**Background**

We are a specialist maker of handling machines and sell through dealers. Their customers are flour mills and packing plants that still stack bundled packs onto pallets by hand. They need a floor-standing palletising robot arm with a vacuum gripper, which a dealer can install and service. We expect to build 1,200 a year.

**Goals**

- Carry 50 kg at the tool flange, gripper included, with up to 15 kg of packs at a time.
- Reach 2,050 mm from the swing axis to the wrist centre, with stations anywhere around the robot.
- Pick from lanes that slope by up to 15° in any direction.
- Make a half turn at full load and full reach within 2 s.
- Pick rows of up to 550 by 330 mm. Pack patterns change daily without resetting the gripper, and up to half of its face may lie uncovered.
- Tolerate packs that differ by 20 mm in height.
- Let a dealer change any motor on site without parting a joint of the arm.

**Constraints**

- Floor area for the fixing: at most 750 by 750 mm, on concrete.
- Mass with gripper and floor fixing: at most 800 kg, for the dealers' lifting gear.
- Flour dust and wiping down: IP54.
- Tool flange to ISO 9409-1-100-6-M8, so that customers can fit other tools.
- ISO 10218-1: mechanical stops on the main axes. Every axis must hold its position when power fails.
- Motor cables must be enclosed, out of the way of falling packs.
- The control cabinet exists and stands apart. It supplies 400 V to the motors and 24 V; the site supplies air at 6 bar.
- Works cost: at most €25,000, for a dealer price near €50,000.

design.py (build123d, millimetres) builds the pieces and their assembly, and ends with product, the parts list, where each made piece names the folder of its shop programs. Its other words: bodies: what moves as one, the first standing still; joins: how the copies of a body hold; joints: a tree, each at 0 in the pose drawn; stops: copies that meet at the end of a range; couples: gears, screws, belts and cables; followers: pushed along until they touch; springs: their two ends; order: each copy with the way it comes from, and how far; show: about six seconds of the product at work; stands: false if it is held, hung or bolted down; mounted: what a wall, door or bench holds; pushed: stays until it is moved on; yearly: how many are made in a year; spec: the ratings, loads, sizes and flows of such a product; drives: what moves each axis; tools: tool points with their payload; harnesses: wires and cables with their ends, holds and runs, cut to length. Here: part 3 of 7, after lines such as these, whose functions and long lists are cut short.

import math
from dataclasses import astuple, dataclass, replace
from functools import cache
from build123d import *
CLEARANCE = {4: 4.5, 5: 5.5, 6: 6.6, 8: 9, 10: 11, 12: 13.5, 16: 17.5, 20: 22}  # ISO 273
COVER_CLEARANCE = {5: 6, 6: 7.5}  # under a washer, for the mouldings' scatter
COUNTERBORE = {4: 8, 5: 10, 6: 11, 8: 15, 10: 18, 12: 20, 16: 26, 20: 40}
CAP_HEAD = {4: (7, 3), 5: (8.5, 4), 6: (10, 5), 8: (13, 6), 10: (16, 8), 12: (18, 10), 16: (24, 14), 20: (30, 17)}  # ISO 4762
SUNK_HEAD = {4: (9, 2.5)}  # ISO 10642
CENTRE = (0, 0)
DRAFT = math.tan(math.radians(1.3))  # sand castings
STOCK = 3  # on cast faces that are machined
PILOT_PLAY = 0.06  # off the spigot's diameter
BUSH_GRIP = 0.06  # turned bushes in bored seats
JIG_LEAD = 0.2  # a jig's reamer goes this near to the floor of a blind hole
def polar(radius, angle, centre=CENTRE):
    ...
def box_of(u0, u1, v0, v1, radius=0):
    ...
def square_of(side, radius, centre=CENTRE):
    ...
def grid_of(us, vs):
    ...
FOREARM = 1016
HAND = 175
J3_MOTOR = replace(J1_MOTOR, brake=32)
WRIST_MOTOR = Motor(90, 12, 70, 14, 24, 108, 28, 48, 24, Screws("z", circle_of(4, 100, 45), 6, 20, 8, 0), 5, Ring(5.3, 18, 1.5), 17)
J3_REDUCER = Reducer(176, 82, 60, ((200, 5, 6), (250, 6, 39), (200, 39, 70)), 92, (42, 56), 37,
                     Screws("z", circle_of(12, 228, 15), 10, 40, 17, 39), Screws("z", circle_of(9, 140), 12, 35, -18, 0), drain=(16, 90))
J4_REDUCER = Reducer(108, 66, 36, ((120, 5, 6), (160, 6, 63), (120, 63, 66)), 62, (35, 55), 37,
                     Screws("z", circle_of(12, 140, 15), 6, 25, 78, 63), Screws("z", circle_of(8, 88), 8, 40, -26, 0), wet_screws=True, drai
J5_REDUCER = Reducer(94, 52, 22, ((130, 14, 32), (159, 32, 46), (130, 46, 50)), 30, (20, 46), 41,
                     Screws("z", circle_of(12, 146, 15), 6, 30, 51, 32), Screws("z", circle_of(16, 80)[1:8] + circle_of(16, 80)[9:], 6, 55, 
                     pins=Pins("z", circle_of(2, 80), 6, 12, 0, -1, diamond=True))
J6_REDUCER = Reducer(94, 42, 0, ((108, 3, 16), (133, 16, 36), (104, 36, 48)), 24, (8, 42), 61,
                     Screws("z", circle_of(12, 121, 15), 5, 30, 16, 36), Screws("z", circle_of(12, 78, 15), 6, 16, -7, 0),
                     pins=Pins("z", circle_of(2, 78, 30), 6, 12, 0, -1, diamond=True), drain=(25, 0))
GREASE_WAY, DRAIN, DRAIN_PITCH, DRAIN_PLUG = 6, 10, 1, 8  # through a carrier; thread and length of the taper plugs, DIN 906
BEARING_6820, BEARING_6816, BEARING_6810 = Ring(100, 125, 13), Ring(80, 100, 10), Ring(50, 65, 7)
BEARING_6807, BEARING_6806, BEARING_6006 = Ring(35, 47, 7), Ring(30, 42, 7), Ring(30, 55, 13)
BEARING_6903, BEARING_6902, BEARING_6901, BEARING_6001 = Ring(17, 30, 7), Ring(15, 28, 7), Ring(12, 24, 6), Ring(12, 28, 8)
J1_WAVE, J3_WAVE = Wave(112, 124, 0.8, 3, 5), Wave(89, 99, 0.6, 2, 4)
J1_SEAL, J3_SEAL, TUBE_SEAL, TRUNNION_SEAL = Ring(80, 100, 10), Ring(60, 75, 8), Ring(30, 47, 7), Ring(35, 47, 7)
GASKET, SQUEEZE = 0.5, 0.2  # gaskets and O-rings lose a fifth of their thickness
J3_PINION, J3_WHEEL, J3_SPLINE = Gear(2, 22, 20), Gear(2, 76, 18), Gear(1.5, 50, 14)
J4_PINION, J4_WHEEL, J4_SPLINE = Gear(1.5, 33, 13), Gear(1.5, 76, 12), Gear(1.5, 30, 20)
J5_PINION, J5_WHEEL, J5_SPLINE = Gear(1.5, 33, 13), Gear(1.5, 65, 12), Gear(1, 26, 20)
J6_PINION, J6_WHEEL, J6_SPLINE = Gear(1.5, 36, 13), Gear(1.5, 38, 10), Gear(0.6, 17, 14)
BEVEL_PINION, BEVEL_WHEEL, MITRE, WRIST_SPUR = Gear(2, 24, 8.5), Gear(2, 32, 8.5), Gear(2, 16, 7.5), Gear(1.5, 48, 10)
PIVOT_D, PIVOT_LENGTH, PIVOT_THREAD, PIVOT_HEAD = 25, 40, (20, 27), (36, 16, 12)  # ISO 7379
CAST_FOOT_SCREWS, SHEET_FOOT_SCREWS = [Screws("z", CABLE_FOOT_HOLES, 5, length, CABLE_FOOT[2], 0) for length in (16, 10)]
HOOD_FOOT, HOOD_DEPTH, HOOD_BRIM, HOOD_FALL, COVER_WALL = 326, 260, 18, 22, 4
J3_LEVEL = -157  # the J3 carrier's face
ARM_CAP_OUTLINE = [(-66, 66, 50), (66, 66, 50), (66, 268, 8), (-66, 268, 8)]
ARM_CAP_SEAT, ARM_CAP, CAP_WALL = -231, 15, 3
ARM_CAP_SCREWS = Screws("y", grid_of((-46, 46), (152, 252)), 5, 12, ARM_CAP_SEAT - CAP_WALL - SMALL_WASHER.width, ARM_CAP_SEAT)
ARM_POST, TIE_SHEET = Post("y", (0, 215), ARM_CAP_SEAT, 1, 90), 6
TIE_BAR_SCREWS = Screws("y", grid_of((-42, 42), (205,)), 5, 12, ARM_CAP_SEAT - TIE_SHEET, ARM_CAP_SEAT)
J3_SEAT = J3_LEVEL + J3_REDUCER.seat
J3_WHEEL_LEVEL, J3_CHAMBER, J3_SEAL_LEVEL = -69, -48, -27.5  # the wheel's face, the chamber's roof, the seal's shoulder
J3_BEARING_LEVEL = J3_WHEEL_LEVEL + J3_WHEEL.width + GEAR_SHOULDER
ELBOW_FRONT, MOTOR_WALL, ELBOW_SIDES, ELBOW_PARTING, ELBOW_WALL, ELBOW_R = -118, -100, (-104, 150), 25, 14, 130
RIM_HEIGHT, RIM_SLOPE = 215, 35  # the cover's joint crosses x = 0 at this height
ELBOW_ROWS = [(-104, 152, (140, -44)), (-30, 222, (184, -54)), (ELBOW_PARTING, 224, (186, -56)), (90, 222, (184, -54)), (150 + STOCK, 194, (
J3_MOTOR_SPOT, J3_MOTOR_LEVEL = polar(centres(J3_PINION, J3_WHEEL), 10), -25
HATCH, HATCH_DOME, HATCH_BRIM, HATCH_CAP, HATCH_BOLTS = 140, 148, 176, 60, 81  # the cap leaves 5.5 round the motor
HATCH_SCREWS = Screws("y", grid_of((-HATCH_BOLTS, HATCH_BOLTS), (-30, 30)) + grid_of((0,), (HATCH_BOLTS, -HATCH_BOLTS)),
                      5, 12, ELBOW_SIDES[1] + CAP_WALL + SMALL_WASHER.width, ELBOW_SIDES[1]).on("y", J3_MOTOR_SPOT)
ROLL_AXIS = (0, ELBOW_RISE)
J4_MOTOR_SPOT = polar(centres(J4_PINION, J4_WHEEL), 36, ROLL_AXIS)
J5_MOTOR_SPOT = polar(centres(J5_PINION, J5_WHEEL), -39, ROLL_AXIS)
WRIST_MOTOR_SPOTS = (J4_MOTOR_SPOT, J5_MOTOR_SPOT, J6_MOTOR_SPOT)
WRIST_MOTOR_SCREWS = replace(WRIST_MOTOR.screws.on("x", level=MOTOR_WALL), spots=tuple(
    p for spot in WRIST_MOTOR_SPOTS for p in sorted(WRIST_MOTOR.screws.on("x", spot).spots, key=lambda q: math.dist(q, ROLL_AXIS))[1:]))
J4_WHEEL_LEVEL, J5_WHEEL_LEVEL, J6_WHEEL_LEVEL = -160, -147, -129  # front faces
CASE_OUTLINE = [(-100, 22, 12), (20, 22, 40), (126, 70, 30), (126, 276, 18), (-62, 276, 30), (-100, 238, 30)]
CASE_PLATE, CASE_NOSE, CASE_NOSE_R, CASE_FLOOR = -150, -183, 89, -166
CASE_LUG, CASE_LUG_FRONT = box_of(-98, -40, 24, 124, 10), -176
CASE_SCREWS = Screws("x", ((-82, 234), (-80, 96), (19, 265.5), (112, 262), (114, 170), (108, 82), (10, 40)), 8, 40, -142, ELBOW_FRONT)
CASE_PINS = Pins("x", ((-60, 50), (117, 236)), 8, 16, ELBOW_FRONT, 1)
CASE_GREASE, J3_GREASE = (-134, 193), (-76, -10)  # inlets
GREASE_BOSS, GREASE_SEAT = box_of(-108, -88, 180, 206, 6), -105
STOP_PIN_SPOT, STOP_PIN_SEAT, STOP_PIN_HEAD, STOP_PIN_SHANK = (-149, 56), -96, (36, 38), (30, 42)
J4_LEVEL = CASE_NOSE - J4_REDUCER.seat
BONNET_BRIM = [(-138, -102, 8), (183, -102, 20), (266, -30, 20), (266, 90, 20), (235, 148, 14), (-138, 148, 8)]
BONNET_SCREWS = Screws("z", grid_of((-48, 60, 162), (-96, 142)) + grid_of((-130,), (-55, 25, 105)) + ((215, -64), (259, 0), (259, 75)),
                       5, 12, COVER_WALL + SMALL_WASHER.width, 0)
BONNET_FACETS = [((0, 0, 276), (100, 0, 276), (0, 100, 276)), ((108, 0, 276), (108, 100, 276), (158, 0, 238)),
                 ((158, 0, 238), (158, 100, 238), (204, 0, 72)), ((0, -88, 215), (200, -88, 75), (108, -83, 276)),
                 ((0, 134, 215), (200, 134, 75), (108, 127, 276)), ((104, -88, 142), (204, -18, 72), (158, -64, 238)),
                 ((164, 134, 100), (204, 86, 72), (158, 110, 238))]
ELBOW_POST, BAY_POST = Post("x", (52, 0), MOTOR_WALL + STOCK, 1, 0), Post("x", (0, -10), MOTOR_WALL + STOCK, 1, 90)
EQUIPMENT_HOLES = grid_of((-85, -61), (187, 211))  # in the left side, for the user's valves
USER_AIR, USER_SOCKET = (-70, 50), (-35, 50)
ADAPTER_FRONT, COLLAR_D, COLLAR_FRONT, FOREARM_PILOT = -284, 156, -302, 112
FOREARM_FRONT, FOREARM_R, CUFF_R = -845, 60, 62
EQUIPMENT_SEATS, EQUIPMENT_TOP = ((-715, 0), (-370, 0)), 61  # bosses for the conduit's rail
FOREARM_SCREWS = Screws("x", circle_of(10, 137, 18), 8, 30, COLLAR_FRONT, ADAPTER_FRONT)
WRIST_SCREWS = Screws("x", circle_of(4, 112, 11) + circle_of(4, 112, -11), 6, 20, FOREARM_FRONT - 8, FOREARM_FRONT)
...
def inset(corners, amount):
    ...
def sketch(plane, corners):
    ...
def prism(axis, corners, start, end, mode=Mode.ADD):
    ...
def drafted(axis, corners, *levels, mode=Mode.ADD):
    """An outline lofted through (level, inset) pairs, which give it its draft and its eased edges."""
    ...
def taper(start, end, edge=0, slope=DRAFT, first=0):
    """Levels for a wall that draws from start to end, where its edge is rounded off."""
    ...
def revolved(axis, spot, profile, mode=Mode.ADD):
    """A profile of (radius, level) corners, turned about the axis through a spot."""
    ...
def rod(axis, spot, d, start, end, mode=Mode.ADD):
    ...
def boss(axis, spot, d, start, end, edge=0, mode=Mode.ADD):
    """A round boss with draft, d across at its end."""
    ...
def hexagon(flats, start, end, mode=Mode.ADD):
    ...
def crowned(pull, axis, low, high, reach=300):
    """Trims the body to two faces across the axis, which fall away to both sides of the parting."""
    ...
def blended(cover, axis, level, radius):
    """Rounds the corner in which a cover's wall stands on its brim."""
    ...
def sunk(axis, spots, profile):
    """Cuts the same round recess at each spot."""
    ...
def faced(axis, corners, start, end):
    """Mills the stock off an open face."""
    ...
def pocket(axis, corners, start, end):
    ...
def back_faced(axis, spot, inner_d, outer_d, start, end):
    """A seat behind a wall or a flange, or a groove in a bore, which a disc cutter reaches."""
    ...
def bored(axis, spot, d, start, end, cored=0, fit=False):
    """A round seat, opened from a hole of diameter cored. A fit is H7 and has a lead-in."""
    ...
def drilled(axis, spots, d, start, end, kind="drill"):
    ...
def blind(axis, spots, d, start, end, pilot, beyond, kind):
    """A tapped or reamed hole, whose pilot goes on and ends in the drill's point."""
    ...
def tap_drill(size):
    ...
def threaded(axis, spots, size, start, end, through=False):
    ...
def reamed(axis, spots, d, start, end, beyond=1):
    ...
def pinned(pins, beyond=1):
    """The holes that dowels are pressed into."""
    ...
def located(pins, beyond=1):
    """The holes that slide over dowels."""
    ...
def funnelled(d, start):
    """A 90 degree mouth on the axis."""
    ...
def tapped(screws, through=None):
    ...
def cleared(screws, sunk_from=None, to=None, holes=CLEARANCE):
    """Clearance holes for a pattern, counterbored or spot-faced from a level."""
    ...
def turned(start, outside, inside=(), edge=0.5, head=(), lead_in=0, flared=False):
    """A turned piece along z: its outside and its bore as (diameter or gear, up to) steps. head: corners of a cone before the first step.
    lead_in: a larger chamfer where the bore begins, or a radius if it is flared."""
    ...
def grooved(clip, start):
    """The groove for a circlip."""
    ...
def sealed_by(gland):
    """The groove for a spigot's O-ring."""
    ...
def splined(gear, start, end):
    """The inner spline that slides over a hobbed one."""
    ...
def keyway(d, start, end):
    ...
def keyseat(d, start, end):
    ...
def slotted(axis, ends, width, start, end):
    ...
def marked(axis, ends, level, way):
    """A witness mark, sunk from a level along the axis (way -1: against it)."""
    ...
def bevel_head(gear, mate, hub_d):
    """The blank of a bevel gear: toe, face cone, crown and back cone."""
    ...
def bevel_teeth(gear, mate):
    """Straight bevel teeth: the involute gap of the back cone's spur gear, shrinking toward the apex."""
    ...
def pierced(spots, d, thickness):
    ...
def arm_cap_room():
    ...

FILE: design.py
def make_arm_cap():
    with BuildPart() as cap:
        drafted("y", ARM_CAP_OUTLINE, *taper(ARM_CAP_SEAT, ARM_CAP_SEAT - ARM_CAP, 4))
        add(arm_cap_room(), mode=Mode.SUBTRACT)
        for spot in ARM_CAP_SCREWS.spots:
            boss("y", spot, 11, ARM_CAP_SEAT - ARM_CAP, ARM_CAP_SEAT - CAP_WALL, mode=Mode.SUBTRACT)
        cleared(ARM_CAP_SCREWS, holes=COVER_CLEARANCE)
    return cap.part


def make_tie_bracket():
    """Bridges the arm's window, and carries the harness's clamp."""
    with BuildPart() as bracket:
        (left, z), (right, _) = TIE_BAR_SCREWS.spots
        (x, low), (_, top) = holes = ARM_POST.screws(SHEET_FOOT_SCREWS).spots
        prism("z", [(left - 8, low - 8, 4), (right + 8, low - 8, 4), (right + 8, z + 10, 4), (x + 12, top + 8, 4),
                    (x - 12, top + 8, 4), (left - 8, z + 10, 4)], 0, TIE_SHEET)
        drilled("z", TIE_BAR_SCREWS.spots, CLEARANCE[5], TIE_SHEET, 0)
        threaded("z", holes, SHEET_FOOT_SCREWS.size, TIE_SHEET, 0, through=True)
    return bracket.part


# ================================================================ elbow
RIM = Plane((0, 0, RIM_HEIGHT), point("y", polar(1, -RIM_SLOPE), 0), point("y", polar(1, 90 - RIM_SLOPE), 0))


def elbow_outline(front, rear, heel, proud, sole=0):
    """The housing seen from the side, with its slanting joint standing proud of the finished one."""
    def rim(x):
        return x, RIM_HEIGHT + proud / math.cos(math.radians(RIM_SLOPE)) - x * math.tan(math.radians(RIM_SLOPE))

    return [(front, -30 - sole), (55, -112 - sole), (*heel, 36), rim(rear), rim(front)]


@cache
def elbow_body():
    with BuildPart() as body:
        crowns = [(ELBOW_PARTING - ELBOW_SIDES[0] - abs(y - ELBOW_PARTING)) * DRAFT for y, *_ in ELBOW_ROWS]
        loft([sketch(across("y", y), elbow_outline(ELBOW_FRONT - 10, rear, heel, STOCK + crown, crown))
              for (y, rear, heel), crown in zip(ELBOW_ROWS, crowns)], ruled=True)
        revolved("y", CENTRE, [(0, J3_SEAT - STOCK), (ELBOW_R, J3_SEAT - STOCK), (ELBOW_R + 3.5, ELBOW_PARTING),
                               (ELBOW_R, ELBOW_SIDES[1] + STOCK, 10), (0, ELBOW_SIDES[1] + STOCK)])
        # The front face and the ridge above it keep their stock, and draw from the parting.
        near, far, face, ridge = J3_SEAT - 5, ELBOW_SIDES[1] + 5, ELBOW_FRONT - STOCK, 300
        prism("z", [(face, near), (face - 2.8, ELBOW_PARTING), (face, far), (-200, far), (-200, near)], -200, 400, Mode.SUBTRACT)
        prism("x", [(near, ridge), (ELBOW_PARTING, ridge + 2.8), (far, ridge), (far, 400), (near, 400)], -200, 0, Mode.SUBTRACT)
    return body.part


@cache
def elbow_room():
    near, far, wall = ELBOW_SIDES[0] + ELBOW_WALL, ELBOW_SIDES[1] - ELBOW_WALL, MOTOR_WALL + STOCK
    with BuildPart() as room:
        rod("y", CENTRE, 2 * (ELBOW_R - ELBOW_WALL), J3_MOTOR_LEVEL + STOCK, far)
        prism("y", box_of(-200, wall, -200, 200), near, far, Mode.SUBTRACT)
        loft([sketch(across("y", y), inset(elbow_outline(wall - ELBOW_WALL, rear, heel, 10 + ELBOW_WALL), ELBOW_WALL))
              for y, rear, heel in ((near, 156, (150, -46)), (-32, 213, (184, -54)), (86, 215, (184, -54)), (far, 196, (182, -52)))], ruled=True)
        # The walls of the J3 gear chamber and the motor's pad stand into the room.
        rod("y", CENTRE, 192, near - 1, J3_MOTOR_LEVEL + STOCK, Mode.SUBTRACT)
        rod("y", CENTRE, J3_REDUCER.pilot + 20, near - 1, J3_WHEEL_LEVEL + 7, Mode.SUBTRACT)
        prism("y", [(20, -140), (112, -140), (112, -22), (134, -2, 10), (134, 40, 10), (104, 58, 10), (20, 58)], near - 1, J3_CHAMBER, Mode.SUBTRACT)
        prism("y", box_of(20, 240, -140, 90, 10), J3_CHAMBER, J3_MOTOR_LEVEL + STOCK, Mode.SUBTRACT)
        prism("y", box_of(-120, 30, -140, 30), near - 1, J3_MOTOR_LEVEL + STOCK, Mode.SUBTRACT)
        revolved("y", CENTRE, [(0, -155), (92, -155), (94, J3_WHEEL_LEVEL - 3), (83, J3_WHEEL_LEVEL - 3), (83, J3_CHAMBER, 2),
                               (31.5, J3_CHAMBER), (31.5, 0), (0, 0)])
        drafted("y", square_of(HATCH + 1, 29, J3_MOTOR_SPOT), *taper(far - 2, far + 50))
    return room.part


def make_elbow_housing():
    with BuildPart() as housing:
        add(elbow_body())
        add(elbow_room(), mode=Mode.SUBTRACT)
        # J3: reducer seat, bearing and seal of the centre gear, motor seat, hatch
        top = J3_BEARING_LEVEL + BEARING_6816.width + J3_WAVE.gap
        faced("y", square_of(280, 0), J3_SEAT - STOCK, J3_SEAT)
        bored("y", CENTRE, J3_REDUCER.pilot, J3_SEAT, J3_LEVEL + J3_REDUCER.case[2][2] + 1, cored=182, fit=True)
        bored("y", CENTRE, BEARING_6816.sliding_seat, J3_CHAMBER, top, cored=61, fit=True)
        bored("y", CENTRE, J3_SEAL.d, top, J3_SEAL_LEVEL, cored=61, fit=True)
        bored("y", CENTRE, J3_SEAL.d - 6, J3_SEAL_LEVEL, J3_MOTOR_LEVEL + STOCK + 1, cored=61)
        tapped(J3_REDUCER.case_screws.on("y", level=J3_LEVEL))
        faced("y", box_of(-140, 200, -140, 315), ELBOW_SIDES[1] + STOCK, ELBOW_SIDES[1])
        pocket("y", square_of(J3_MOTOR.flange + 3, J3_MOTOR.corner + 1, J3_MOTOR_SPOT), J3_MOTOR_LEVEL + STOCK + 1, J3_MOTOR_LEVEL)
        bored("y", J3_MOTOR_SPOT, J3_MOTOR.pilot, J3_MOTOR_LEVEL, J3_MOTOR_LEVEL - 4, fit=True)
        bored("y", J3_MOTOR_SPOT, J3_PINION.tip_d + 4, J3_MOTOR_LEVEL - 4, J3_WHEEL_LEVEL - 3.5)
        tapped(J3_MOTOR.screws.on("y", J3_MOTOR_SPOT, J3_MOTOR_LEVEL))
        tapped(HATCH_SCREWS)
        threaded("y", EQUIPMENT_HOLES, 5, ELBOW_SIDES[0], ELBOW_SIDES[0] + 8)
        tapped(STORE_SCREWS, through=ELBOW_SIDES[1] - ELBOW_WALL)
        threaded("y", [USER_AIR, USER_SOCKET], 16, ELBOW_SIDES[1], ELBOW_SIDES[1] - ELBOW_WALL, through=True)
        # Front wall: the gear case outside, three motors inside
        faced("x", box_of(ELBOW_SIDES[0] - 1, 160, -70, 315), ELBOW_FRONT - 6, ELBOW_FRONT)
        for spot in WRIST_MOTOR_SPOTS:
            bored("x", spot, WRIST_MOTOR.pilot, ELBOW_FRONT, MOTOR_WALL + STOCK + 1, fit=True)
            back_faced("x", spot, 0, 118, MOTOR_WALL, MOTOR_WALL + STOCK + 1)
        bored("x", ROLL_AXIS, BEARING_6902.seat, ELBOW_FRONT, SHAFT_BEARING + BEARING_6902.width, fit=True)
        bored("x", ROLL_AXIS, END_CAP.bore, SHAFT_BEARING + BEARING_6902.width, MOTOR_WALL + STOCK + 1)
        back_faced("x", ROLL_AXIS, 0, BORE_CLIP.d, SHAFT_BEARING - BORE_CLIP.width - 0.1, SHAFT_BEARING)
        back_faced("x", ROLL_AXIS, 0, END_CAP.d, MOTOR_WALL - END_CAP.width - 0.5, MOTOR_WALL + STOCK + 0.5)
        threaded("x", WRIST_MOTOR_SCREWS.spots, 6, ELBOW_FRONT, MOTOR_WALL + STOCK, through=True)
        for post in (ELBOW_POST, BAY_POST):
            threaded("x", post.screws(CAST_FOOT_SCREWS).spots, CAST_FOOT_SCREWS.size, ELBOW_FRONT, post.level, through=True)
        tapped(CASE_SCREWS, through=MOTOR_WALL + STOCK)
        pinned(CASE_PINS)
        threaded("x", [J3_GREASE], 6, ELBOW_FRONT, ELBOW_FRONT + 10)
        drilled("x", [J3_GREASE], tap_drill(6), ELBOW_FRONT, -74)
        # The bonnet's joint
        extrude(sketch(RIM, square_of(700, 0)), 20, dir=RIM.z_dir, mode=Mode.SUBTRACT)
        note("face", axis="z", corners=square_of(700, 0), start=2 * STOCK, end=0)
        add(RIM * bonnet_holes(), mode=Mode.SUBTRACT)
    return housing.part


def bonnet_holes():
    """The tapped holes under the bonnet's brim, in the plane of its joint."""
    with BuildPart() as drilled_slab:
        prism("z", square_of(700, 0), -30, 0)
        tapped(BONNET_SCREWS)
    with BuildPart() as holes:
        prism("z", square_of(600, 0), -25, 0)
        add(drilled_slab.part, mode=Mode.SUBTRACT)
    return holes.part


def bonnet_shell(wall):
    with BuildPart() as shell:
        prism("z", square_of(900, 0), -20, 200)
        for corners in BONNET_FACETS:
            a, b, c = [RIM.to_local_coords(Vector(p)) for p in corners]
            normal = (b - a).cross(c - a).normalized()
            split(bisect_by=Plane(a, z_dir=normal * math.copysign(1, normal.Z)).offset(-wall), keep=Keep.BOTTOM)
        fillet([e for e in shell.edges() if e.center().Z > -19], 10 - wall)
        split(bisect_by=Plane.XY)
    return shell.part


def make_elbow_bonnet():
    with BuildPart() as bonnet:
        prism("z", BONNET_BRIM, 0, COVER_WALL)
        add(bonnet_shell(0))
        blended(bonnet, "z", COVER_WALL, COVER_WALL / 2)
        add(bonnet_shell(COVER_WALL), mode=Mode.SUBTRACT)
        cleared(BONNET_SCREWS, holes=COVER_CLEARANCE)
    return bonnet.part


def hatch_shell(wall):
    with BuildPart() as shell:
        side, top = ELBOW_SIDES[1], ELBOW_SIDES[1] + HATCH_CAP
        drafted("y", square_of(HATCH_DOME, 48, J3_MOTOR_SPOT), (side, wall), (side + 24 - wall / 6, 0.6 + wall), (top - 6 - wall / 2, 14 + wall * 0.85),
                (top - wall, 20 + wall * 0.4))
        fillet(shell.faces().sort_by(Axis.Y)[-1].edges(), 6 - wall)
    return shell.part


def make_hatch_cap():
    """Covers the tail of the J3 motor, which is changed through the hatch."""
    with BuildPart() as cap:
        prism("y", square_of(HATCH_BRIM, 60, J3_MOTOR_SPOT), ELBOW_SIDES[1], ELBOW_SIDES[1] + CAP_WALL)
        add(hatch_shell(0))
        blended(cap, "y", ELBOW_SIDES[1] + CAP_WALL, CAP_WALL / 2)
        add(hatch_shell(CAP_WALL), mode=Mode.SUBTRACT)
        cleared(HATCH_SCREWS, holes=COVER_CLEARANCE)
    return cap.part


@cache
def case_body():
    with BuildPart() as body:
        joint = ELBOW_FRONT + STOCK
        drafted("x", CASE_OUTLINE, *taper(joint, CASE_PLATE, 8))
        drafted("x", CASE_LUG, *taper(joint, CASE_LUG_FRONT, 7))
        drafted("x", GREASE_BOSS, *taper(joint, CASE_PLATE + 2, 4))
        boss("x", ROLL_AXIS, 2 * CASE_NOSE_R, joint, CASE_NOSE - STOCK, 6)
        boss("x", J4_MOTOR_SPOT, 78, joint, J4_WHEEL_LEVEL - 13, 10)
        boss("x", J5_MOTOR_SPOT, 78, joint, J5_WHEEL_LEVEL - 13, 8)
    return body.part


@cache
def case_room():
    with BuildPart() as room:
        joint = ELBOW_FRONT + STOCK
        boss("x", ROLL_AXIS, 157, joint, CASE_FLOOR, 2)
        for spot, pinion, level in zip(WRIST_MOTOR_SPOTS, (J4_PINION, J5_PINION, J6_PINION), (J4_WHEEL_LEVEL, J5_WHEEL_LEVEL, J6_WHEEL_LEVEL - 4)):
            boss("x", spot, pinion.tip_d + 6.5, joint, level - 4, 2)
        drafted("x", box_of(-34, 50, 56, 82, 8), *taper(joint, CASE_PLATE + 10, 4))
    return room.part

def make_gear_case():
    with BuildPart() as case:
        add(case_body())
        add(case_room(), mode=Mode.SUBTRACT)
        faced("x", box_of(-112, 130, 15, 280), ELBOW_FRONT + STOCK, ELBOW_FRONT)
        faced("x", square_of(190, 0, ROLL_AXIS), CASE_NOSE - STOCK, CASE_NOSE)
        bored("x", ROLL_AXIS, BEARING_6810.sliding_seat, CASE_FLOOR, CASE_FLOOR - BEARING_6810.width, fit=True)
        bored("x", ROLL_AXIS, BEARING_6810.d - 6, CASE_FLOOR - BEARING_6810.width, CASE_NOSE + 4)
        bored("x", ROLL_AXIS, J4_REDUCER.pilot, CASE_NOSE, CASE_NOSE + 5, cored=BEARING_6810.d - 6, fit=True)
        cleared(J4_REDUCER.case_screws.on("x", ROLL_AXIS, J4_LEVEL), CASE_FLOOR, CASE_NOSE - STOCK)
        cleared(CASE_SCREWS, CASE_NOSE)
        located(CASE_PINS)
        drilled("y", [CASE_GREASE], COUNTERBORE[8], GREASE_BOSS[0][0], GREASE_SEAT, "sink")
        threaded("y", [CASE_GREASE], 6, GREASE_SEAT, -74, through=True)
        bored("y", STOP_PIN_SPOT, STOP_PIN_HEAD[0] + 2, CASE_OUTLINE[0][0], STOP_PIN_SEAT)
        bored("y", STOP_PIN_SPOT, STOP_PIN_SHANK[0], STOP_PIN_SEAT, STOP_PIN_SEAT + STOP_PIN_SHANK[1] + 2, fit=True)
    return case.part


def make_stop_pin():
    with BuildPart() as pin:
        turned(-STOP_PIN_SHANK[1], [(STOP_PIN_SHANK[0] + BUSH_GRIP, 0), STOP_PIN_HEAD], edge=1)
    return pin.part


# ================================================================ forearm and the shafts in it
def make_j4_gear_shaft():
    with BuildPart() as shaft:
        start, back = J4_LEVEL + J4_REDUCER.input_span[0], J4_WHEEL_LEVEL + J4_WHEEL.width
        turned(start, [(J4_SPLINE, start + J4_SPLINE.width), (41, CASE_FLOOR - BEARING_6810.width - 2), (BEARING_6810.journal, CASE_FLOOR),
                       (BEARING_6810.bore + 4, J4_WHEEL_LEVEL), (J4_WHEEL, back)],
               [(35, TUBE_BEARINGS[1]), (BEARING_6806.seat, back)])
    return shaft.part


def make_j5_wheel():
    with BuildPart() as wheel:
        back = J5_WHEEL_LEVEL + J5_WHEEL.width
        turned(TUBE_BEARINGS[1] + BEARING_6806.width, [(33.5, J5_WHEEL_LEVEL), (J5_WHEEL, back)],
               [(29, J5_WHEEL_LEVEL), (24, back - TUBE_SHIM.width), (TUBE_CLIP.d + 2, back)], 0.3)
        splined(J5_SPLINE, J5_WHEEL_LEVEL, back)
    return wheel.part


def keyed_wheel(gear, bore, start, outside):
    with BuildPart() as wheel:
        end = outside[-1][1]
        turned(start, outside, [(bore, end)])
        keyway(bore, start, end)
    return wheel.part


def make_j6_wheel():
    return keyed_wheel(J6_WHEEL, BEARING_6902.bore, J6_WHEEL_LEVEL, [(J6_WHEEL, J6_WHEEL_LEVEL + J6_WHEEL.width), (18, SHAFT_BEARING)])


def make_wrist_spur():
    return keyed_wheel(WRIST_SPUR, BEARING_6001.bore, SLEEVE_END + SHIM.width, [(22, MITRE_CLIP - WRIST_SPUR.width), (WRIST_SPUR, MITRE_CLIP)])


def make_j5_drive_tube():
    with BuildPart() as tube:
        turned(TUBE_FRONT, [(TUBE_SPIGOT.d + BUSH_GRIP, TUBE_FRONT + TUBE_SPIGOT.width), (TUBE_D, TUBE_BEARINGS[0]),
                            (BEARING_6806.sliding_journal, J5_WHEEL_LEVEL - RUN_OUT), (NECK_D, J5_WHEEL_LEVEL), (J5_SPLINE, TUBE_END)],
               [(TUBE_SPIGOT.bore, TUBE_FRONT + 2), (TUBE_BORE, TUBE_END)])
        grooved(TUBE_CLIP, J5_WHEEL_LEVEL + J5_WHEEL.width)
    return tube.part


def make_j6_drive_shaft():
    with BuildPart() as shaft:
        start, groove = SLEEVE_END + END_FLOAT - FOREARM, SHAFT_BEARING + BEARING_6902.width
        turned(start, [(SHAFT_D, J6_WHEEL_LEVEL), (BEARING_6902.sliding_journal, groove + 3)])
        grooved(SHAFT_CLIP, groove)
        reamed("z", [CENTRE], MITRE_PILOT[0] + 0.5, start, MITRE_PILOT[1] + 3 - FOREARM)
        funnelled(BEARING_6903.bore - 2.5, start)
        splined(J6_SPLINE, start, MITRE_SPLINE + J6_SPLINE.width + END_FLOAT + 0.5 - FOREARM)
        keyseat(BEARING_6902.bore, *SHAFT_KEY)
    return shaft.part


def make_spline_sleeve():
    """The drive tube's front end: it slides over the bevel pinion's spline, and carries the steady bearing."""
    with BuildPart() as sleeve:
        start, back, end = QUILL_END - J5_SPLINE.width - 3 - FOREARM, QUILL_END + 2 - FOREARM, TUBE_FRONT + TUBE_SPIGOT.width
        turned(start, [(42, end)], [(24, back), (28.5, STEADY_LEVEL), (BEARING_6903.seat, STEADY_LEVEL + BEARING_6903.width), (TUBE_SPIGOT.d, end)],
               0.3, lead_in=2.4)
        splined(J5_SPLINE, start, back)
    return sleeve.part


def make_forearm_adapter():
    with BuildPart() as adapter:
        start, end = ADAPTER_FRONT - 6, J4_LEVEL + 4
        turned(start, [(FOREARM_PILOT - PILOT_PLAY, ADAPTER_FRONT), (COLLAR_D, end)],
               [(BEARING_6806.seat, TUBE_BEARINGS[0] + BEARING_6806.width), (37, TUBE_SEAL_LEVEL), (TUBE_SEAL.d, J4_LEVEL), (J4_REDUCER.hub, end)], 0.8)
        sealed_by(ADAPTER_GLAND)
        cleared(J4_REDUCER.hub_screws.on("z", level=J4_LEVEL), start)
        tapped(FOREARM_SCREWS.on("z"))
        pinned(FOREARM_PINS.on("z"))
        marked("x", ((0, ADAPTER_FRONT - 2), (0, end + 2)), -COLLAR_D / 2, 1)
    return adapter.part


@cache
def forearm_body():
    with BuildPart() as body:
        revolved("x", CENTRE, [(0, ADAPTER_FRONT + 8), (COLLAR_D / 2, ADAPTER_FRONT + 8), (COLLAR_D / 2, COLLAR_FRONT - 2), (55, COLLAR_FRONT - 8, 8),
                               (55, -345, 100), (FOREARM_R, -385, 100), (FOREARM_R, -640, 800), (51, -812, 8), (CUFF_R, -823, 4),
                               (CUFF_R, FOREARM_FRONT - 8), (0, FOREARM_FRONT - 8)])
        crowned("z", "x", FOREARM_FRONT - STOCK - 1, ADAPTER_FRONT + STOCK + 1)
        for spot in EQUIPMENT_SEATS:
            boss("z", spot, 24, 40, EQUIPMENT_TOP, 2)
    return body.part


@cache
def forearm_room():
    with BuildPart() as room:
        revolved("x", CENTRE, [(0, -220), (44, -220), (44, -345), (FOREARM_R - 11, -385), (FOREARM_R - 11, -640), (40, -810, 10), (24, -828), (24, -910), (0, -910)])
        crowned("z", "x", -905, -225)
    return room.part


def make_forearm():
    with BuildPart() as forearm:
        add(forearm_body())
        add(forearm_room(), mode=Mode.SUBTRACT)
        faced("x", square_of(COLLAR_D + 4, 0), ADAPTER_FRONT + STOCK + 1, ADAPTER_FRONT)
        faced("x", square_of(2 * CUFF_R + 4, 0), FOREARM_FRONT - STOCK - 1, FOREARM_FRONT)
        back_faced("x", CENTRE, 2 * FOREARM_R + 2, COLLAR_D + 2, COLLAR_FRONT, COLLAR_FRONT - 10)  # under the screws' heads
        bored("x", CENTRE, FOREARM_PILOT, ADAPTER_FRONT, ADAPTER_FRONT - 7, cored=86, fit=True)
        bored("x", CENTRE, BEARING_6006.d, FOREARM_FRONT, FOREARM_FRONT + 8, cored=46, fit=True)
        drilled("x", FOREARM_SCREWS.spots, CLEARANCE[8], ADAPTER_FRONT, COLLAR_FRONT - 8)
        located(FOREARM_PINS)
        tapped(WRIST_SCREWS)
        pinned(WRIST_PINS)
        tapped(RAIL_SCREWS, through=40)
    return forearm.part


# ================================================================ wrist
@cache
def wrist_body():
    with BuildPart() as nose:
        rod("y", CENTRE, 2 * NOSE_R, -60, 60)
        crowned("z", "y", NOSE_SIDES[0] - STOCK, NOSE_SIDES[1] + STOCK)
    with BuildPart() as body:
        for x, half_width, half_height in NECK_ROWS:
            with BuildSketch(across("x", x)):
                Ellipse(half_width, half_height)
        loft()
        revolved("x", CENTRE, [(0, 138), (40, 138), (CUFF_R, 151, 5), (CUFF_R, WRIST_BACK + 8), (0, WRIST_BACK + 8)])
        crowned("z", "x", -100, WRIST_BACK + STOCK + 1)
        add(nose.part)
    return body.part


@cache
def wrist_room():
    with BuildPart() as room:
        revolved("x", CENTRE, [(0, 19), (26.8, 19), (26.8, 71), (24, 71), (24, 230), (0, 230)])
        rod("y", CENTRE, BEVEL_BORE - 6, -24, 90)
        crowned("z", "x", -100, 220)
        crowned("z", "y", -100, 85)
    return room.part


def make_wrist_body():
    with BuildPart() as wrist:
        add(wrist_body())
        add(wrist_room(), mode=Mode.SUBTRACT)
        faced("x", square_of(2 * CUFF_R + 4, 0), WRIST_BACK + STOCK + 1, WRIST_BACK)
        bored("x", CENTRE, BEARING_6006.sliding_seat, WRIST_BACK, QUILL_BEARINGS[0] - QUILL_SHIM.width, cored=47, fit=True)
        bored("x", CENTRE, 52, QUILL_BEARINGS[0] - QUILL_SHIM.width, QUILL_BEARINGS[0] - 5, cored=47)
        located(WRIST_PINS.on("x", FOREARM))
        drilled("x", WRIST_SCREWS.spots, COUNTERBORE[8], 138, WRIST_SCREWS.seat + FOREARM, "sink")
        drilled("x", WRIST_SCREWS.spots, CLEARANCE[6], WRIST_BACK, WRIST_SCREWS.seat + FOREARM)
        for side, way in zip(NOSE_SIDES, (-1, 1)):
            faced("y", square_of(2 * NOSE_R + 4, 0), side + way * STOCK, side)
        bored("y", CENTRE, BEVEL_BORE, NOSE_SIDES[1], NOSE_FLOOR, fit=True)
        bored("y", CENTRE, BEARING_6807.seat, NOSE_FLOOR, TRUNNION_LIP, fit=True)
        bored("y", CENTRE, BEARING_6807.d - 6, NOSE_SIDES[0], TRUNNION_LIP + 1)
        tapped(J5_REDUCER.hub_screws.on("y", level=J5_LEVEL))
        pinned(J5_REDUCER.pins.on("y", J5_LEVEL))
    return wrist.part


@cache
def yoke_body():
    with BuildPart() as cheek:
        prism("y", YOKE_OUTLINE, -100, -40)
        crowned("x", "y", YOKE_CHEEK[0] - STOCK - 1, YOKE_CHEEK[1])
    with BuildPart() as ring:
        rod("y", CENTRE, 2 * YOKE_R, 40, 90)
        crowned("x", "y", YOKE_RING[0] - 1, 200)
        revolved("y", CENTRE, [(0, YOKE_COLLAR[1] - 8), (YOKE_COLLAR[0] - 2, YOKE_COLLAR[1] - 8), (YOKE_COLLAR[0] + 4, 60), (0, 60)])
        crowned("x", "y", YOKE_COLLAR[1], 200)
        revolved("y", (0, -88), [(0, 22), (20, 22), (38, 36), (38, 90), (0, 90)])
        crowned("x", "y", 0, YOKE_RING[1] + STOCK + 1)
    with BuildPart() as body:
        revolved("z", CENTRE, [(0, J6_SEAT - 8), (BELL_R, J6_SEAT - 8), (BELL_R, -109, 4), (20, -82), (0, -82)])
        crowned("x", "z", J6_SEAT - STOCK - 1, 0)
        rod("y", (0, -CROSS_DROP), 2 * BRIDGE_R - 1, -60, 60)
        add(cheek.part)
        add(ring.part)
    return body.part


def make_wrist_yoke():
    with BuildPart() as yoke:
        add(yoke_body())
        faced("y", box_of(-95, 95, -130, 95), YOKE_RING[1] + STOCK + 1, YOKE_RING[1])
        bored("y", CENTRE, J5_REDUCER.pilot, YOKE_RING[1], YOKE_COLLAR[1] - 1, fit=True)
        tapped(J5_REDUCER.case_screws.on("y", level=J5_LEVEL))
        faced("y", box_of(-60, 60, -125, 60), YOKE_CHEEK[0] - STOCK - 1, YOKE_CHEEK[0])
        for spot, d, end, through in ((CENTRE, TRUNNION_D, YOKE_CHEEK[1] + 1, YOKE_CHEEK[1]), ((0, -CROSS_DROP), SLEEVE_D, 18, None)):
            bored("y", spot, WRIST_SPUR.tip_d + 3, YOKE_CHEEK[0], YOKE_FLOOR)
            bored("y", spot, SLEEVE_FLANGE + 1, YOKE_FLOOR, -SLEEVE_SCREWS.face)
            bored("y", spot, d, -SLEEVE_SCREWS.face, end, fit=True)
            tapped(replace(SLEEVE_SCREWS, seat=-SLEEVE_END, face=-SLEEVE_SCREWS.face).on("y", spot), through)
        tapped(WRIST_LID_SCREWS)
        faced("z", square_of(2 * BELL_R + 20, 0), J6_SEAT - STOCK - 1, J6_SEAT)
        bored("z", CENTRE, J6_REDUCER.pilot, J6_SEAT, J6_SEAT + 13, fit=True)
        bored("z", CENTRE, SLEEVE_D + 1, J6_SEAT + 13, -CROSS_DROP - 4)
        tapped(J6_REDUCER.case_screws.on("z", level=J6_LEVEL))
        blind("y", [J6_GREASE], 6, YOKE_RING[1], YOKE_RING[1] - 8, tap_drill(6), YOKE_RING[1] - 7 - SLEEVE_D / 2, "tap")
    return yoke.part


def make_wrist_lid():
    with BuildPart() as lid:
        prism("z", inset(YOKE_OUTLINE, -1), 0, WRIST_LID)
        drilled("z", WRIST_LID_SCREWS.spots, CLEARANCE[4], WRIST_LID, 0)
        threaded("z", [WRIST_GREASE], 6, WRIST_LID, 0, through=True)
    return lid.part


def make_lid_gasket():
    with BuildPart() as gasket:
        prism("z", inset(YOKE_OUTLINE, -1), 0, GASKET)
        pierced([CENTRE, (0, -CROSS_DROP)], WRIST_SPUR.tip_d + 1, GASKET)
        pierced(WRIST_LID_SCREWS.spots, CLEARANCE[4], GASKET)
    return gasket.part


def make_wrist_cap():
    with BuildPart() as cap:
        rim, seat = YOKE_RING[1] + 2, J5_LEVEL + J5_REDUCER.seat
        turned(rim, [(2 * YOKE_R - 4, WRIST_CAP_FACE)], edge=2)
        bored("z", CENTRE, J5_REDUCER.case[1][0] + 1, rim, seat)
        bored("z", CENTRE, J5_REDUCER.pilot, seat, J5_LEVEL + J5_REDUCER.length + 2, fit=True)
        cleared(J5_REDUCER.case_screws.on("z", level=J5_LEVEL), WRIST_CAP_FACE, seat)
        threaded("z", [CENTRE], 6, WRIST_CAP_FACE, J5_LEVEL + J5_REDUCER.length + 2, through=True)
    return cap.part


def make_j5_bevel_pinion():
    with BuildPart() as quill:
        spline = QUILL_END - J5_SPLINE.width
        turned(0, [(36, QUILL_BEARINGS[0]), (BEARING_6006.journal, QUILL_THREAD[0] - 3), (27.7, QUILL_THREAD[0]),
                   (BEARING_6006.bore, QUILL_THREAD[1]), (NECK_D, spline), (J5_SPLINE, QUILL_END)],
               [(BEARING_6001.seat, MITRE_BEARINGS[0] + BEARING_6001.width), (BEARING_6001.d - 3, TAIL_BEARING), (BEARING_6901.seat, SLEEVE_END),
                (TUBE_BORE, QUILL_END)], head=bevel_head(BEVEL_PINION, BEVEL_WHEEL, 36))
        bevel_teeth(BEVEL_PINION, BEVEL_WHEEL)
    return quill.part


def make_j5_bevel_wheel():
    with BuildPart() as wheel:
        turned(0, [(24, J5_LEVEL - 6), (19, J5_LEVEL - 3), (BEARING_6902.journal, J5_LEVEL + 5),
                   (BEARING_6902.sliding_journal, BEVEL_KEY[1] + 4)], head=bevel_head(BEVEL_WHEEL, BEVEL_PINION, 24))
        bevel_teeth(BEVEL_WHEEL, BEVEL_PINION)
        keyseat(BEARING_6902.bore, *BEVEL_KEY)
    return wheel.part


def make_mitre_pinion():
    with BuildPart() as pinion:
        turned(0, [(MITRE_HUB, MITRE_BEARINGS[0] - SHIM.width), (BEARING_6001.bonded_journal, MITRE_END)], head=bevel_head(MITRE, MITRE, MITRE_HUB))
        grooved(MITRE_RING, MITRE_CLIP)
        bevel_teeth(MITRE, MITRE)
        keyseat(BEARING_6001.bore, *MITRE_KEY)
    return pinion.part


def make_splined_mitre():
    """The first mitre: as the wrist goes on, its pilot and then its spline find the inner shaft."""
    with BuildPart() as pinion:
        turned(0, [(MITRE_HUB, MITRE_BEARINGS[0] - SHIM.width), (BEARING_6001.bonded_journal, SLEEVE_END + 1), (MITRE_PILOT[0], MITRE_SPLINE),
                   (J6_SPLINE, MITRE_SPLINE + J6_SPLINE.width), MITRE_PILOT], edge=0.3, head=bevel_head(MITRE, MITRE, MITRE_HUB))
        bevel_teeth(MITRE, MITRE)
    return pinion.part


def bearing_sleeve(d, *journal, gland=None):
    """Carries a mitre pinion in two bearings."""
    with BuildPart() as sleeve:
        turned(MITRE_BEARINGS[0], [*journal, (d - 0.03, SLEEVE_SCREWS.face), (SLEEVE_FLANGE, SLEEVE_END)],
               [(BEARING_6001.seat, MITRE_BEARINGS[0] + BEARING_6001.width), (BEARING_6001.d - 3, MITRE_BEARINGS[1]), (BEARING_6001.seat, SLEEVE_END)])
        if gland:
            sealed_by(gland)
        cleared(SLEEVE_SCREWS)
    return sleeve.part


def make_trunnion_sleeve():
    return bearing_sleeve(TRUNNION_D, (BEARING_6807.sliding_journal, -NOSE_SIDES[0] + 1), gland=SLEEVE_GLAND)


def make_mitre_cartridge():
    return bearing_sleeve(SLEEVE_D)


def spacer(bore, d, length, start=0, glands=()):
    with BuildPart() as ring:
        turned(start, [(d, start + length)], [(bore, start + length)], 0.3)
        for gland in glands:
            sealed_by(gland)
    return ring.part


def make_mitre_spacer():
    return spacer(BEARING_6001.bore + 0.2, 15.5, MITRE_BEARINGS[1] - MITRE_BEARINGS[0] - BEARING_6001.width)


def make_inner_spacer():
    return spacer(BEARING_6006.bore + 0.2, 36, QUILL_BEARINGS[1] - QUILL_BEARINGS[0] - BEARING_6006.width)


def make_outer_spacer():
    return spacer(48, BEARING_6006.d - 0.2, QUILL_BEARINGS[1] - QUILL_BEARINGS[0] - BEARING_6006.width)


def make_centring_ring():
    """Clamps the outer rings of the bevel pinion's bearings, and centres the wrist on the forearm."""
    start = QUILL_BEARINGS[1] + BEARING_6006.width + QUILL_SHIM.width
    return spacer(48, BEARING_6006.d - PILOT_PLAY, WRIST_BACK + 8 - start, start, CENTRING_GLANDS)


def make_tool_flange():
    with BuildPart() as flange:
        back = HAND + J6_LEVEL
        turned(0, [(FLANGE_D, back + 2)], [(FLANGE_RECESS, 7), (50, back), (J6_REDUCER.hub, back + 2)])
        cleared(J6_REDUCER.hub_screws.on("z", level=back), 0)
        pinned(J6_REDUCER.pins.on("z", back))
        marked("z", ((5 - FLANGE_D / 2, 0), (-2 - FLANGE_D / 2, 0)), back + 2, -1)
        tapped(MOUNT_SCREWS, through=back + 2)
        pinned(FLANGE_PIN)
    return flange.part


# ================================================================ gripper and conduit support
def make_gripper_deck():
    with BuildPart() as deck:
        prism("z", DECK_OUTLINE, 0, DECK)
        prism("z", DECK_WINDOW, 0, DECK, Mode.SUBTRACT)
        pierced([CENTRE], 70, DECK)
        drilled("z", DECK_SCREWS.spots + BEAM_SCREWS.spots, CLEARANCE[8], DECK, 0)
        pinned(DECK_PINS.on("z", -DECK_FOOT), JIG_LEAD)
        threaded("z", UNIT_SCREWS.spots, UNIT_SCREWS.size, DECK, 0, through=True)
    return deck.part


def make_gripper_beam():
    """Its round ends hold the rods' upper bushes."""
    with BuildPart() as beam:
        width, height = BEAM
        with BuildSketch():
            SlotCenterToCenter(2 * ROD_Y, width, rotation=90)
        extrude(amount=height)
        for y in (-ROD_Y, ROD_Y):
            bored("z", (0, y), BEAM_BUSH.d, height, -1, fit=True)
        cleared(TRUSS_SCREWS.on("z", level=-BEAM_FOOT), height)
        threaded("z", grid_of((0,), BEAM_HOLES), BEAM_SCREWS.size, height, 0, through=True)
        threaded("x", grid_of((-BRACE_HEAD[0], BRACE_HEAD[0]), (height / 2,)), BRACE_SCREWS.size, width / 2, BRACE_SCREWS.thread_end - BEAM_X)
    return beam.part


def make_end_truss():
    """Lies flat, with the levels along y."""
    with BuildPart() as truss:
        reach, level = TRUSS_NOTCH
        half = [(FRAME_SIDE - 16, TRUSS_FOOT, 6), (FRAME_SIDE, TRUSS_FOOT + 16, 6), (FRAME_SIDE, BEAM_FOOT, 2), (reach, BEAM_FOOT, 3)]
        prism("z", [*half, (0, level, 8), *[(-u, v, radius) for u, v, radius in half[::-1]]], 0, TRUSS)
        for side in (1, -1):
            prism("z", [(side * u, v, radius) for u, v, radius in TRUSS_WINDOW], 0, TRUSS, Mode.SUBTRACT)
            threaded("y", [(side * BEAM_X + u, TRUSS / 2) for u, v in TRUSS_SCREWS.spots if v > 0], TRUSS_SCREWS.size, BEAM_FOOT, TRUSS_SCREWS.thread_end)
            threaded("x", [(BRACE_KNEE[1], TRUSS / 2)], BRACE_SCREWS.size, side * FRAME_SIDE, side * BRACE_SCREWS.thread_end)
        drilled("z", BLOCK_SCREWS.spots, CLEARANCE[BLOCK_SCREWS.size], TRUSS, 0)
    return truss.part


def make_knee_brace():
    with BuildPart() as brace:
        (width, thickness), length = BRACE, math.hypot(BRACE_RUN, BRACE_RISE)
        with BuildSketch():
            SlotCenterToCenter(length, width)
        extrude(amount=thickness)
        pierced(grid_of((-length / 2, length / 2), (0,)), CLEARANCE[BRACE_SCREWS.size], thickness)
    return brace.part


def make_bush_block():
    """Screwed to the truss with its rod in, which lines it up."""
    with BuildPart() as block:
        half, back = BEAM[0] / 2, TRUSS_FACE - ROD_Y
        with BuildSketch():
            with BuildLine():
                Polyline((-half, 0), (-half, back), (half, back), (half, 0))
                ThreePointArc((half, 0), (0, half), (-half, 0))
            make_face()
        extrude(amount=BUSH_BLOCK)
        bored("z", CENTRE, BUSH_SEAT, 0, BUSH_BLOCK + 1, fit=True)
        threaded("y", [(x - BEAM_X, BUSH_BLOCK / 2) for x, _ in BLOCK_SCREWS.spots if x > 0], BLOCK_SCREWS.size, back, BLOCK_SCREWS.thread_end - ROD_Y)
    return block.part


def make_guide_bush():
    with BuildPart() as bush:
        top = BLOCK_FOOT + BUSH_BLOCK
        turned(BUSH_FOOT, [(BUSH_D, BLOCK_FOOT), (BUSH_SEAT + BUSH_GRIP, top)], [(ROD_D, top)], 1)
    return bush.part


def make_guide_rod():
    with BuildPart() as guide:
        top, (flats, width) = DECK_FOOT, ROD_FLATS
        turned(SWIVEL_SCREWS.face, [(SWIVEL.sliding_journal, SWIVEL_FOOT + SWIVEL_BALL.width), (SWIVEL.bore + 3, ROD_COLLAR[0] - width),
                                    (ROD_SHANK, ROD_COLLAR[0]), (SPRING_D, ROD_COLLAR[1]), (ROD_SHANK, BUSH_FOOT - STROKE), (ROD_D - ROD_PLAY, top)], edge=0.3)
        for ends in (ROD_SCREWS, SWIVEL_SCREWS):
            threaded("z", [CENTRE], ends.size, ends.face, ends.thread_end)
        for side in (1, -1):
            slotted("x", grid_of((-ROD_SHANK / 2, ROD_SHANK / 2), (ROD_COLLAR[0] - width / 2 - 0.5,)), width, side * ROD_SHANK / 2, side * flats / 2)
    return guide.part


def make_rod_socket():
    """Clamps a swivel's outer ring on the plate."""
    with BuildPart() as socket:
        top = PAD_TOP + ROD_SOCKET.width
        turned(PAD_TOP, [(ROD_SOCKET.d, top)], [(SWIVEL.seat, PAD_TOP + SWIVEL.width), (ROD_SOCKET.bore, top)], 0.3)
        cleared(ROD_SOCKET_SCREWS)
    return socket.part


def make_pad_spring():
    with BuildPart() as spring:
        revolved("z", CENTRE, box_of(SPRING_D / 2 - SPRING_WIRE, SPRING_D / 2, 0, BUSH_FOOT - ROD_COLLAR[1]))
    return spring.part


def module_outline(size):
    width, length = size
    return box_of(-width / 2, width / 2, -length / 2, length / 2, 8)


def channelled(size, columns, port_x, holes):
    """A module's plate, with a channel over each column of cells, which the orifice sheet closes"""
    prism("z", module_outline(size), 0, PAD_PLATE)
    for x in columns:
        slotted("z", ((x, PAD_ROWS[0]), (x, PAD_ROWS[-1])), CHANNEL[0], 0, CHANNEL[1])
    threaded("z", grid_of((port_x,), (-ROD_Y, ROD_Y)), PORT_THREAD[0], PAD_PLATE, CHANNEL[1], through=True)
    threaded("z", holes, CARRIER_SCREWS.size, PAD_PLATE, 0, through=True)


def make_vacuum_plate():
    with BuildPart() as plate:
        channelled(MODULE, PAD_COLUMNS, PORT_X, CARRIER_HOLES)
        slotted("z", grid_of(PAD_COLUMNS[::2], (0,)), CROSS_CHANNEL, 0, CHANNEL[1])
        for y in (-ROD_Y, ROD_Y):
            slotted("z", grid_of(PAD_COLUMNS[:2], (y,)), CROSS_CHANNEL, 0, CHANNEL[1])
        rods = grid_of((BEAM_X - MODULE_X,), (-ROD_Y, ROD_Y))
        pierced(rods, ROD_SOCKET.bore, PAD_PLATE)
        threaded("z", [hole for spot in rods for hole in ROD_SOCKET_SCREWS.on("z", spot).spots], ROD_SOCKET_SCREWS.size, PAD_PLATE, 0, through=True)
    return plate.part


def make_side_plate():
    with BuildPart() as plate:
        channelled(SIDE_MODULE, (0,), 0, SIDE_CARRIER_HOLES)
    return plate.part


def orifices(size, columns):
    with BuildPart() as sheet:
        prism("z", module_outline(size), 0, ORIFICE_SHEET)
        pierced(grid_of(columns, PAD_ROWS), ORIFICE, ORIFICE_SHEET)
    return sheet.part


def make_orifice_sheet():
    return orifices(MODULE, PAD_COLUMNS)


def make_side_sheet():
    return orifices(SIDE_MODULE, (0,))


def cushion(size, columns):
    """A module's foam, with a cell under each orifice."""
    with BuildPart() as foam:
        drafted("z", module_outline(size), *taper(0, FOAM))
        sunk("z", grid_of(columns, PAD_ROWS), [(0, 0), (CELL / 2, 0), (CELL / 2 + FOAM * DRAFT, FOAM), (0, FOAM)])
    return foam.part


def make_foam_pad():
    return cushion(MODULE, PAD_COLUMNS)


def make_side_foam():
    return cushion(SIDE_MODULE, (0,))

def make_pad_carrier():
    """A lattice that ties the three modules together, and carries the ejectors and the filter."""
    with BuildPart() as carrier:
        (left, right), (spine, spine_back), end, gusset = CARRIER_X, CARRIER_SPINE, CARRIER_END - CARRIER_BAR, 22
        prism("z", box_of(left, right, -CARRIER_END, CARRIER_END, 10), 0, CARRIER)
        inner, outer, (front, back) = left + gusset, right - 12, [EJECTOR_SPOTS[0][1] + v for _, v in EJECTOR_FEET]
        windows = [[(inner, 2 * gusset - end, 6), (spine - 2 * gusset, 0, 8), (inner, end - 2 * gusset, 6)],
                   *[[(inner + gusset, side * end, 6), (spine, side * end, 8), (spine, side * gusset / 2, 6)] for side in (1, -1)],
                   *[box_of(spine_back, outer, low, high, 10) for low, high in ((-end, front - 14), (front + 14, back - 14), (back + 14, end))]]
        for window in windows:
            prism("z", window, 0, CARRIER, Mode.SUBTRACT)
        drilled("z", CARRIER_SCREWS.spots, CLEARANCE[CARRIER_SCREWS.size], CARRIER, 0)
        threaded("z", EJECTOR_SCREWS.spots + FILTER_SCREWS.spots, EJECTOR_SCREWS.size, CARRIER, 0, through=True)
    return carrier.part


def make_conduit_stay():
    """Its root lies round the J6 case."""
    with BuildPart() as stay:
        prism("z", STAY_OUTLINE, 0, STAY_SHEET)
        pierced([CENTRE], J6_REDUCER.case[0][0] + 1, STAY_SHEET)
        drilled("z", STAY_SCREWS.spots, CLEARANCE[STAY_SCREWS.size], STAY_SHEET, 0)
        threaded("z", STATOR_SCREWS.spots + HOLDER_SCREWS.spots, HOLDER_SCREWS.size, STAY_SHEET, 0, through=True)
    return stay.part


def make_store_bracket():
    """Lies flat. The sliding ring stands on its top edge, the loop's clamp on its face."""
    with BuildPart() as bracket:
        prism("z", BRACKET_OUTLINE, 0, BRACKET)
        drilled("z", STORE_SCREWS.spots, CLEARANCE[STORE_SCREWS.size], 0, BRACKET)
        threaded("z", [STORE_SPOT], 8, 0, BRACKET, through=True)
        threaded("y", [(SLIDE_X, BRACKET / 2)], 8, BRACKET_TOP, BRACKET_TOP - CLAMP_STUD - 2)
    return bracket.part


def make_conduit_rail():
    with BuildPart() as rail:
        width, height = RAIL
        prism("x", box_of(-width / 2, width / 2, -height, 0), *RAIL_X)
        drilled("z", RAIL_SCREWS.spots, CLEARANCE[RAIL_SCREWS.size], 0, -height)
        threaded("z", [(CLAMP_X, 0), WHIP_SPOT], 8, 0, -height, through=True)
    return rail.part


WHIP_KNEE = polar(WHIP_R, WHIP_BEND, (-WHIP_R, WHIP_RISE))
WHIP_END = polar(WHIP_TIP, 90 + WHIP_BEND, WHIP_KNEE)


def make_conduit_whip():
    """The spring rod that holds the conduit up over the wrist."""
    with BuildPart() as whip:
        with BuildLine(Plane.XZ):
            Line(CENTRE, (0, WHIP_RISE))
            CenterArc((-WHIP_R, WHIP_RISE), WHIP_R, 0, WHIP_BEND)
            Line(WHIP_KNEE, WHIP_END)
        with BuildSketch():
            Circle(WHIP_D / 2)
        sweep()
    return whip.part


# ================================================================ bought parts
@cache
def make_screw(size, length):
    """ISO 4762."""
    d, key = CAP_HEAD[size]
    with BuildPart() as screw:
        revolved("z", CENTRE, [(0, -length), (size / 2 - 0.5, -length), (size / 2, 0.5 - length), (size / 2, 0),
                               (d / 2, 0), (d / 2, 0.9 * size), (d / 2 - 0.1 * size, size), (0, size)])
        hexagon(key, size, size / 2, Mode.SUBTRACT)
    return screw.part


@cache
def make_countersunk_screw(size, length):
    """ISO 10642."""
    d, key = SUNK_HEAD[size]
    with BuildPart() as screw:
        revolved("z", CENTRE, [(0, -length), (size / 2 - 0.4, -length), (size / 2, 0.4 - length), (size / 2, (size - d) / 2), (d / 2, 0), (0, 0)])
        hexagon(key, 0, -size / 2, Mode.SUBTRACT)
    return screw.part


def make_lever_pivot():
    """ISO 7379, with its shoulder on z = 0."""
    with BuildPart() as screw:
        (size, length), (head_d, head, key) = PIVOT_THREAD, PIVOT_HEAD
        turned(-length, [(size, 0), (PIVOT_D - PILOT_PLAY, PIVOT_LENGTH), (head_d, PIVOT_LENGTH + head)])
        hexagon(key, PIVOT_LENGTH + head, PIVOT_LENGTH + head / 2, Mode.SUBTRACT)
    return screw.part


def make_drain_plug():
    """DIN 906."""
    with BuildPart() as plug:
        turned(-DRAIN_PLUG, [(DRAIN, 0)])
        hexagon(5, 0, -4, Mode.SUBTRACT)
    return plug.part


def make_channel_plug():
    with BuildPart() as plug:
        turned(-PORT_THREAD[1], [(PORT_THREAD[0], 0), (20, 3)])
        hexagon(13, 3, 9)
    return plug.part


def make_vacuum_port():
    with BuildPart() as port:
        size, length = PORT_THREAD
        revolved("z", CENTRE, [(0, -length), (size / 2, -length), (size / 2, 0), (18, 0), (18, 5, 2), (0, 5)])
        hexagon(27, 5, PORT_HEIGHT)
        rod("z", CENTRE, PORT_BORE, -length, PORT_HEIGHT, Mode.SUBTRACT)
        rod("z", CENTRE, size, PORT_HEIGHT - length - 2, PORT_HEIGHT, Mode.SUBTRACT)
    return port.part


@cache
def make_fitting(*arms):
    """A swivelling stud fitting for 12 mm hose, with a mouth toward each angle; with none, it is straight."""
    with BuildPart() as fitting:
        (size, length), r = PORT_THREAD, FITTING_D / 2
        revolved("z", CENTRE, [(0, -length), (size / 2, -length), (size / 2, 0), (r - 1, 0), (r - 1, FITTING_RISE + (r + 1) * bool(arms), 3),
                               (0, FITTING_RISE + (r + 1) * bool(arms))])
        hexagon(19, 0, 6)
        for angle in arms:
            with Locations(Rot(0, 0, angle) * place("x", (0, FITTING_RISE), FITTING_ARM / 2)):
                Cylinder(r - 1.5, FITTING_ARM)
        rod("z", CENTRE, PORT_BORE, -length, FITTING_RISE - 4, Mode.SUBTRACT)
    return fitting.part


@cache
def make_ring(ring):
    with BuildPart() as washer:
        revolved("z", CENTRE, box_of(ring.bore / 2, ring.d / 2, 0, ring.width))
    return washer.part
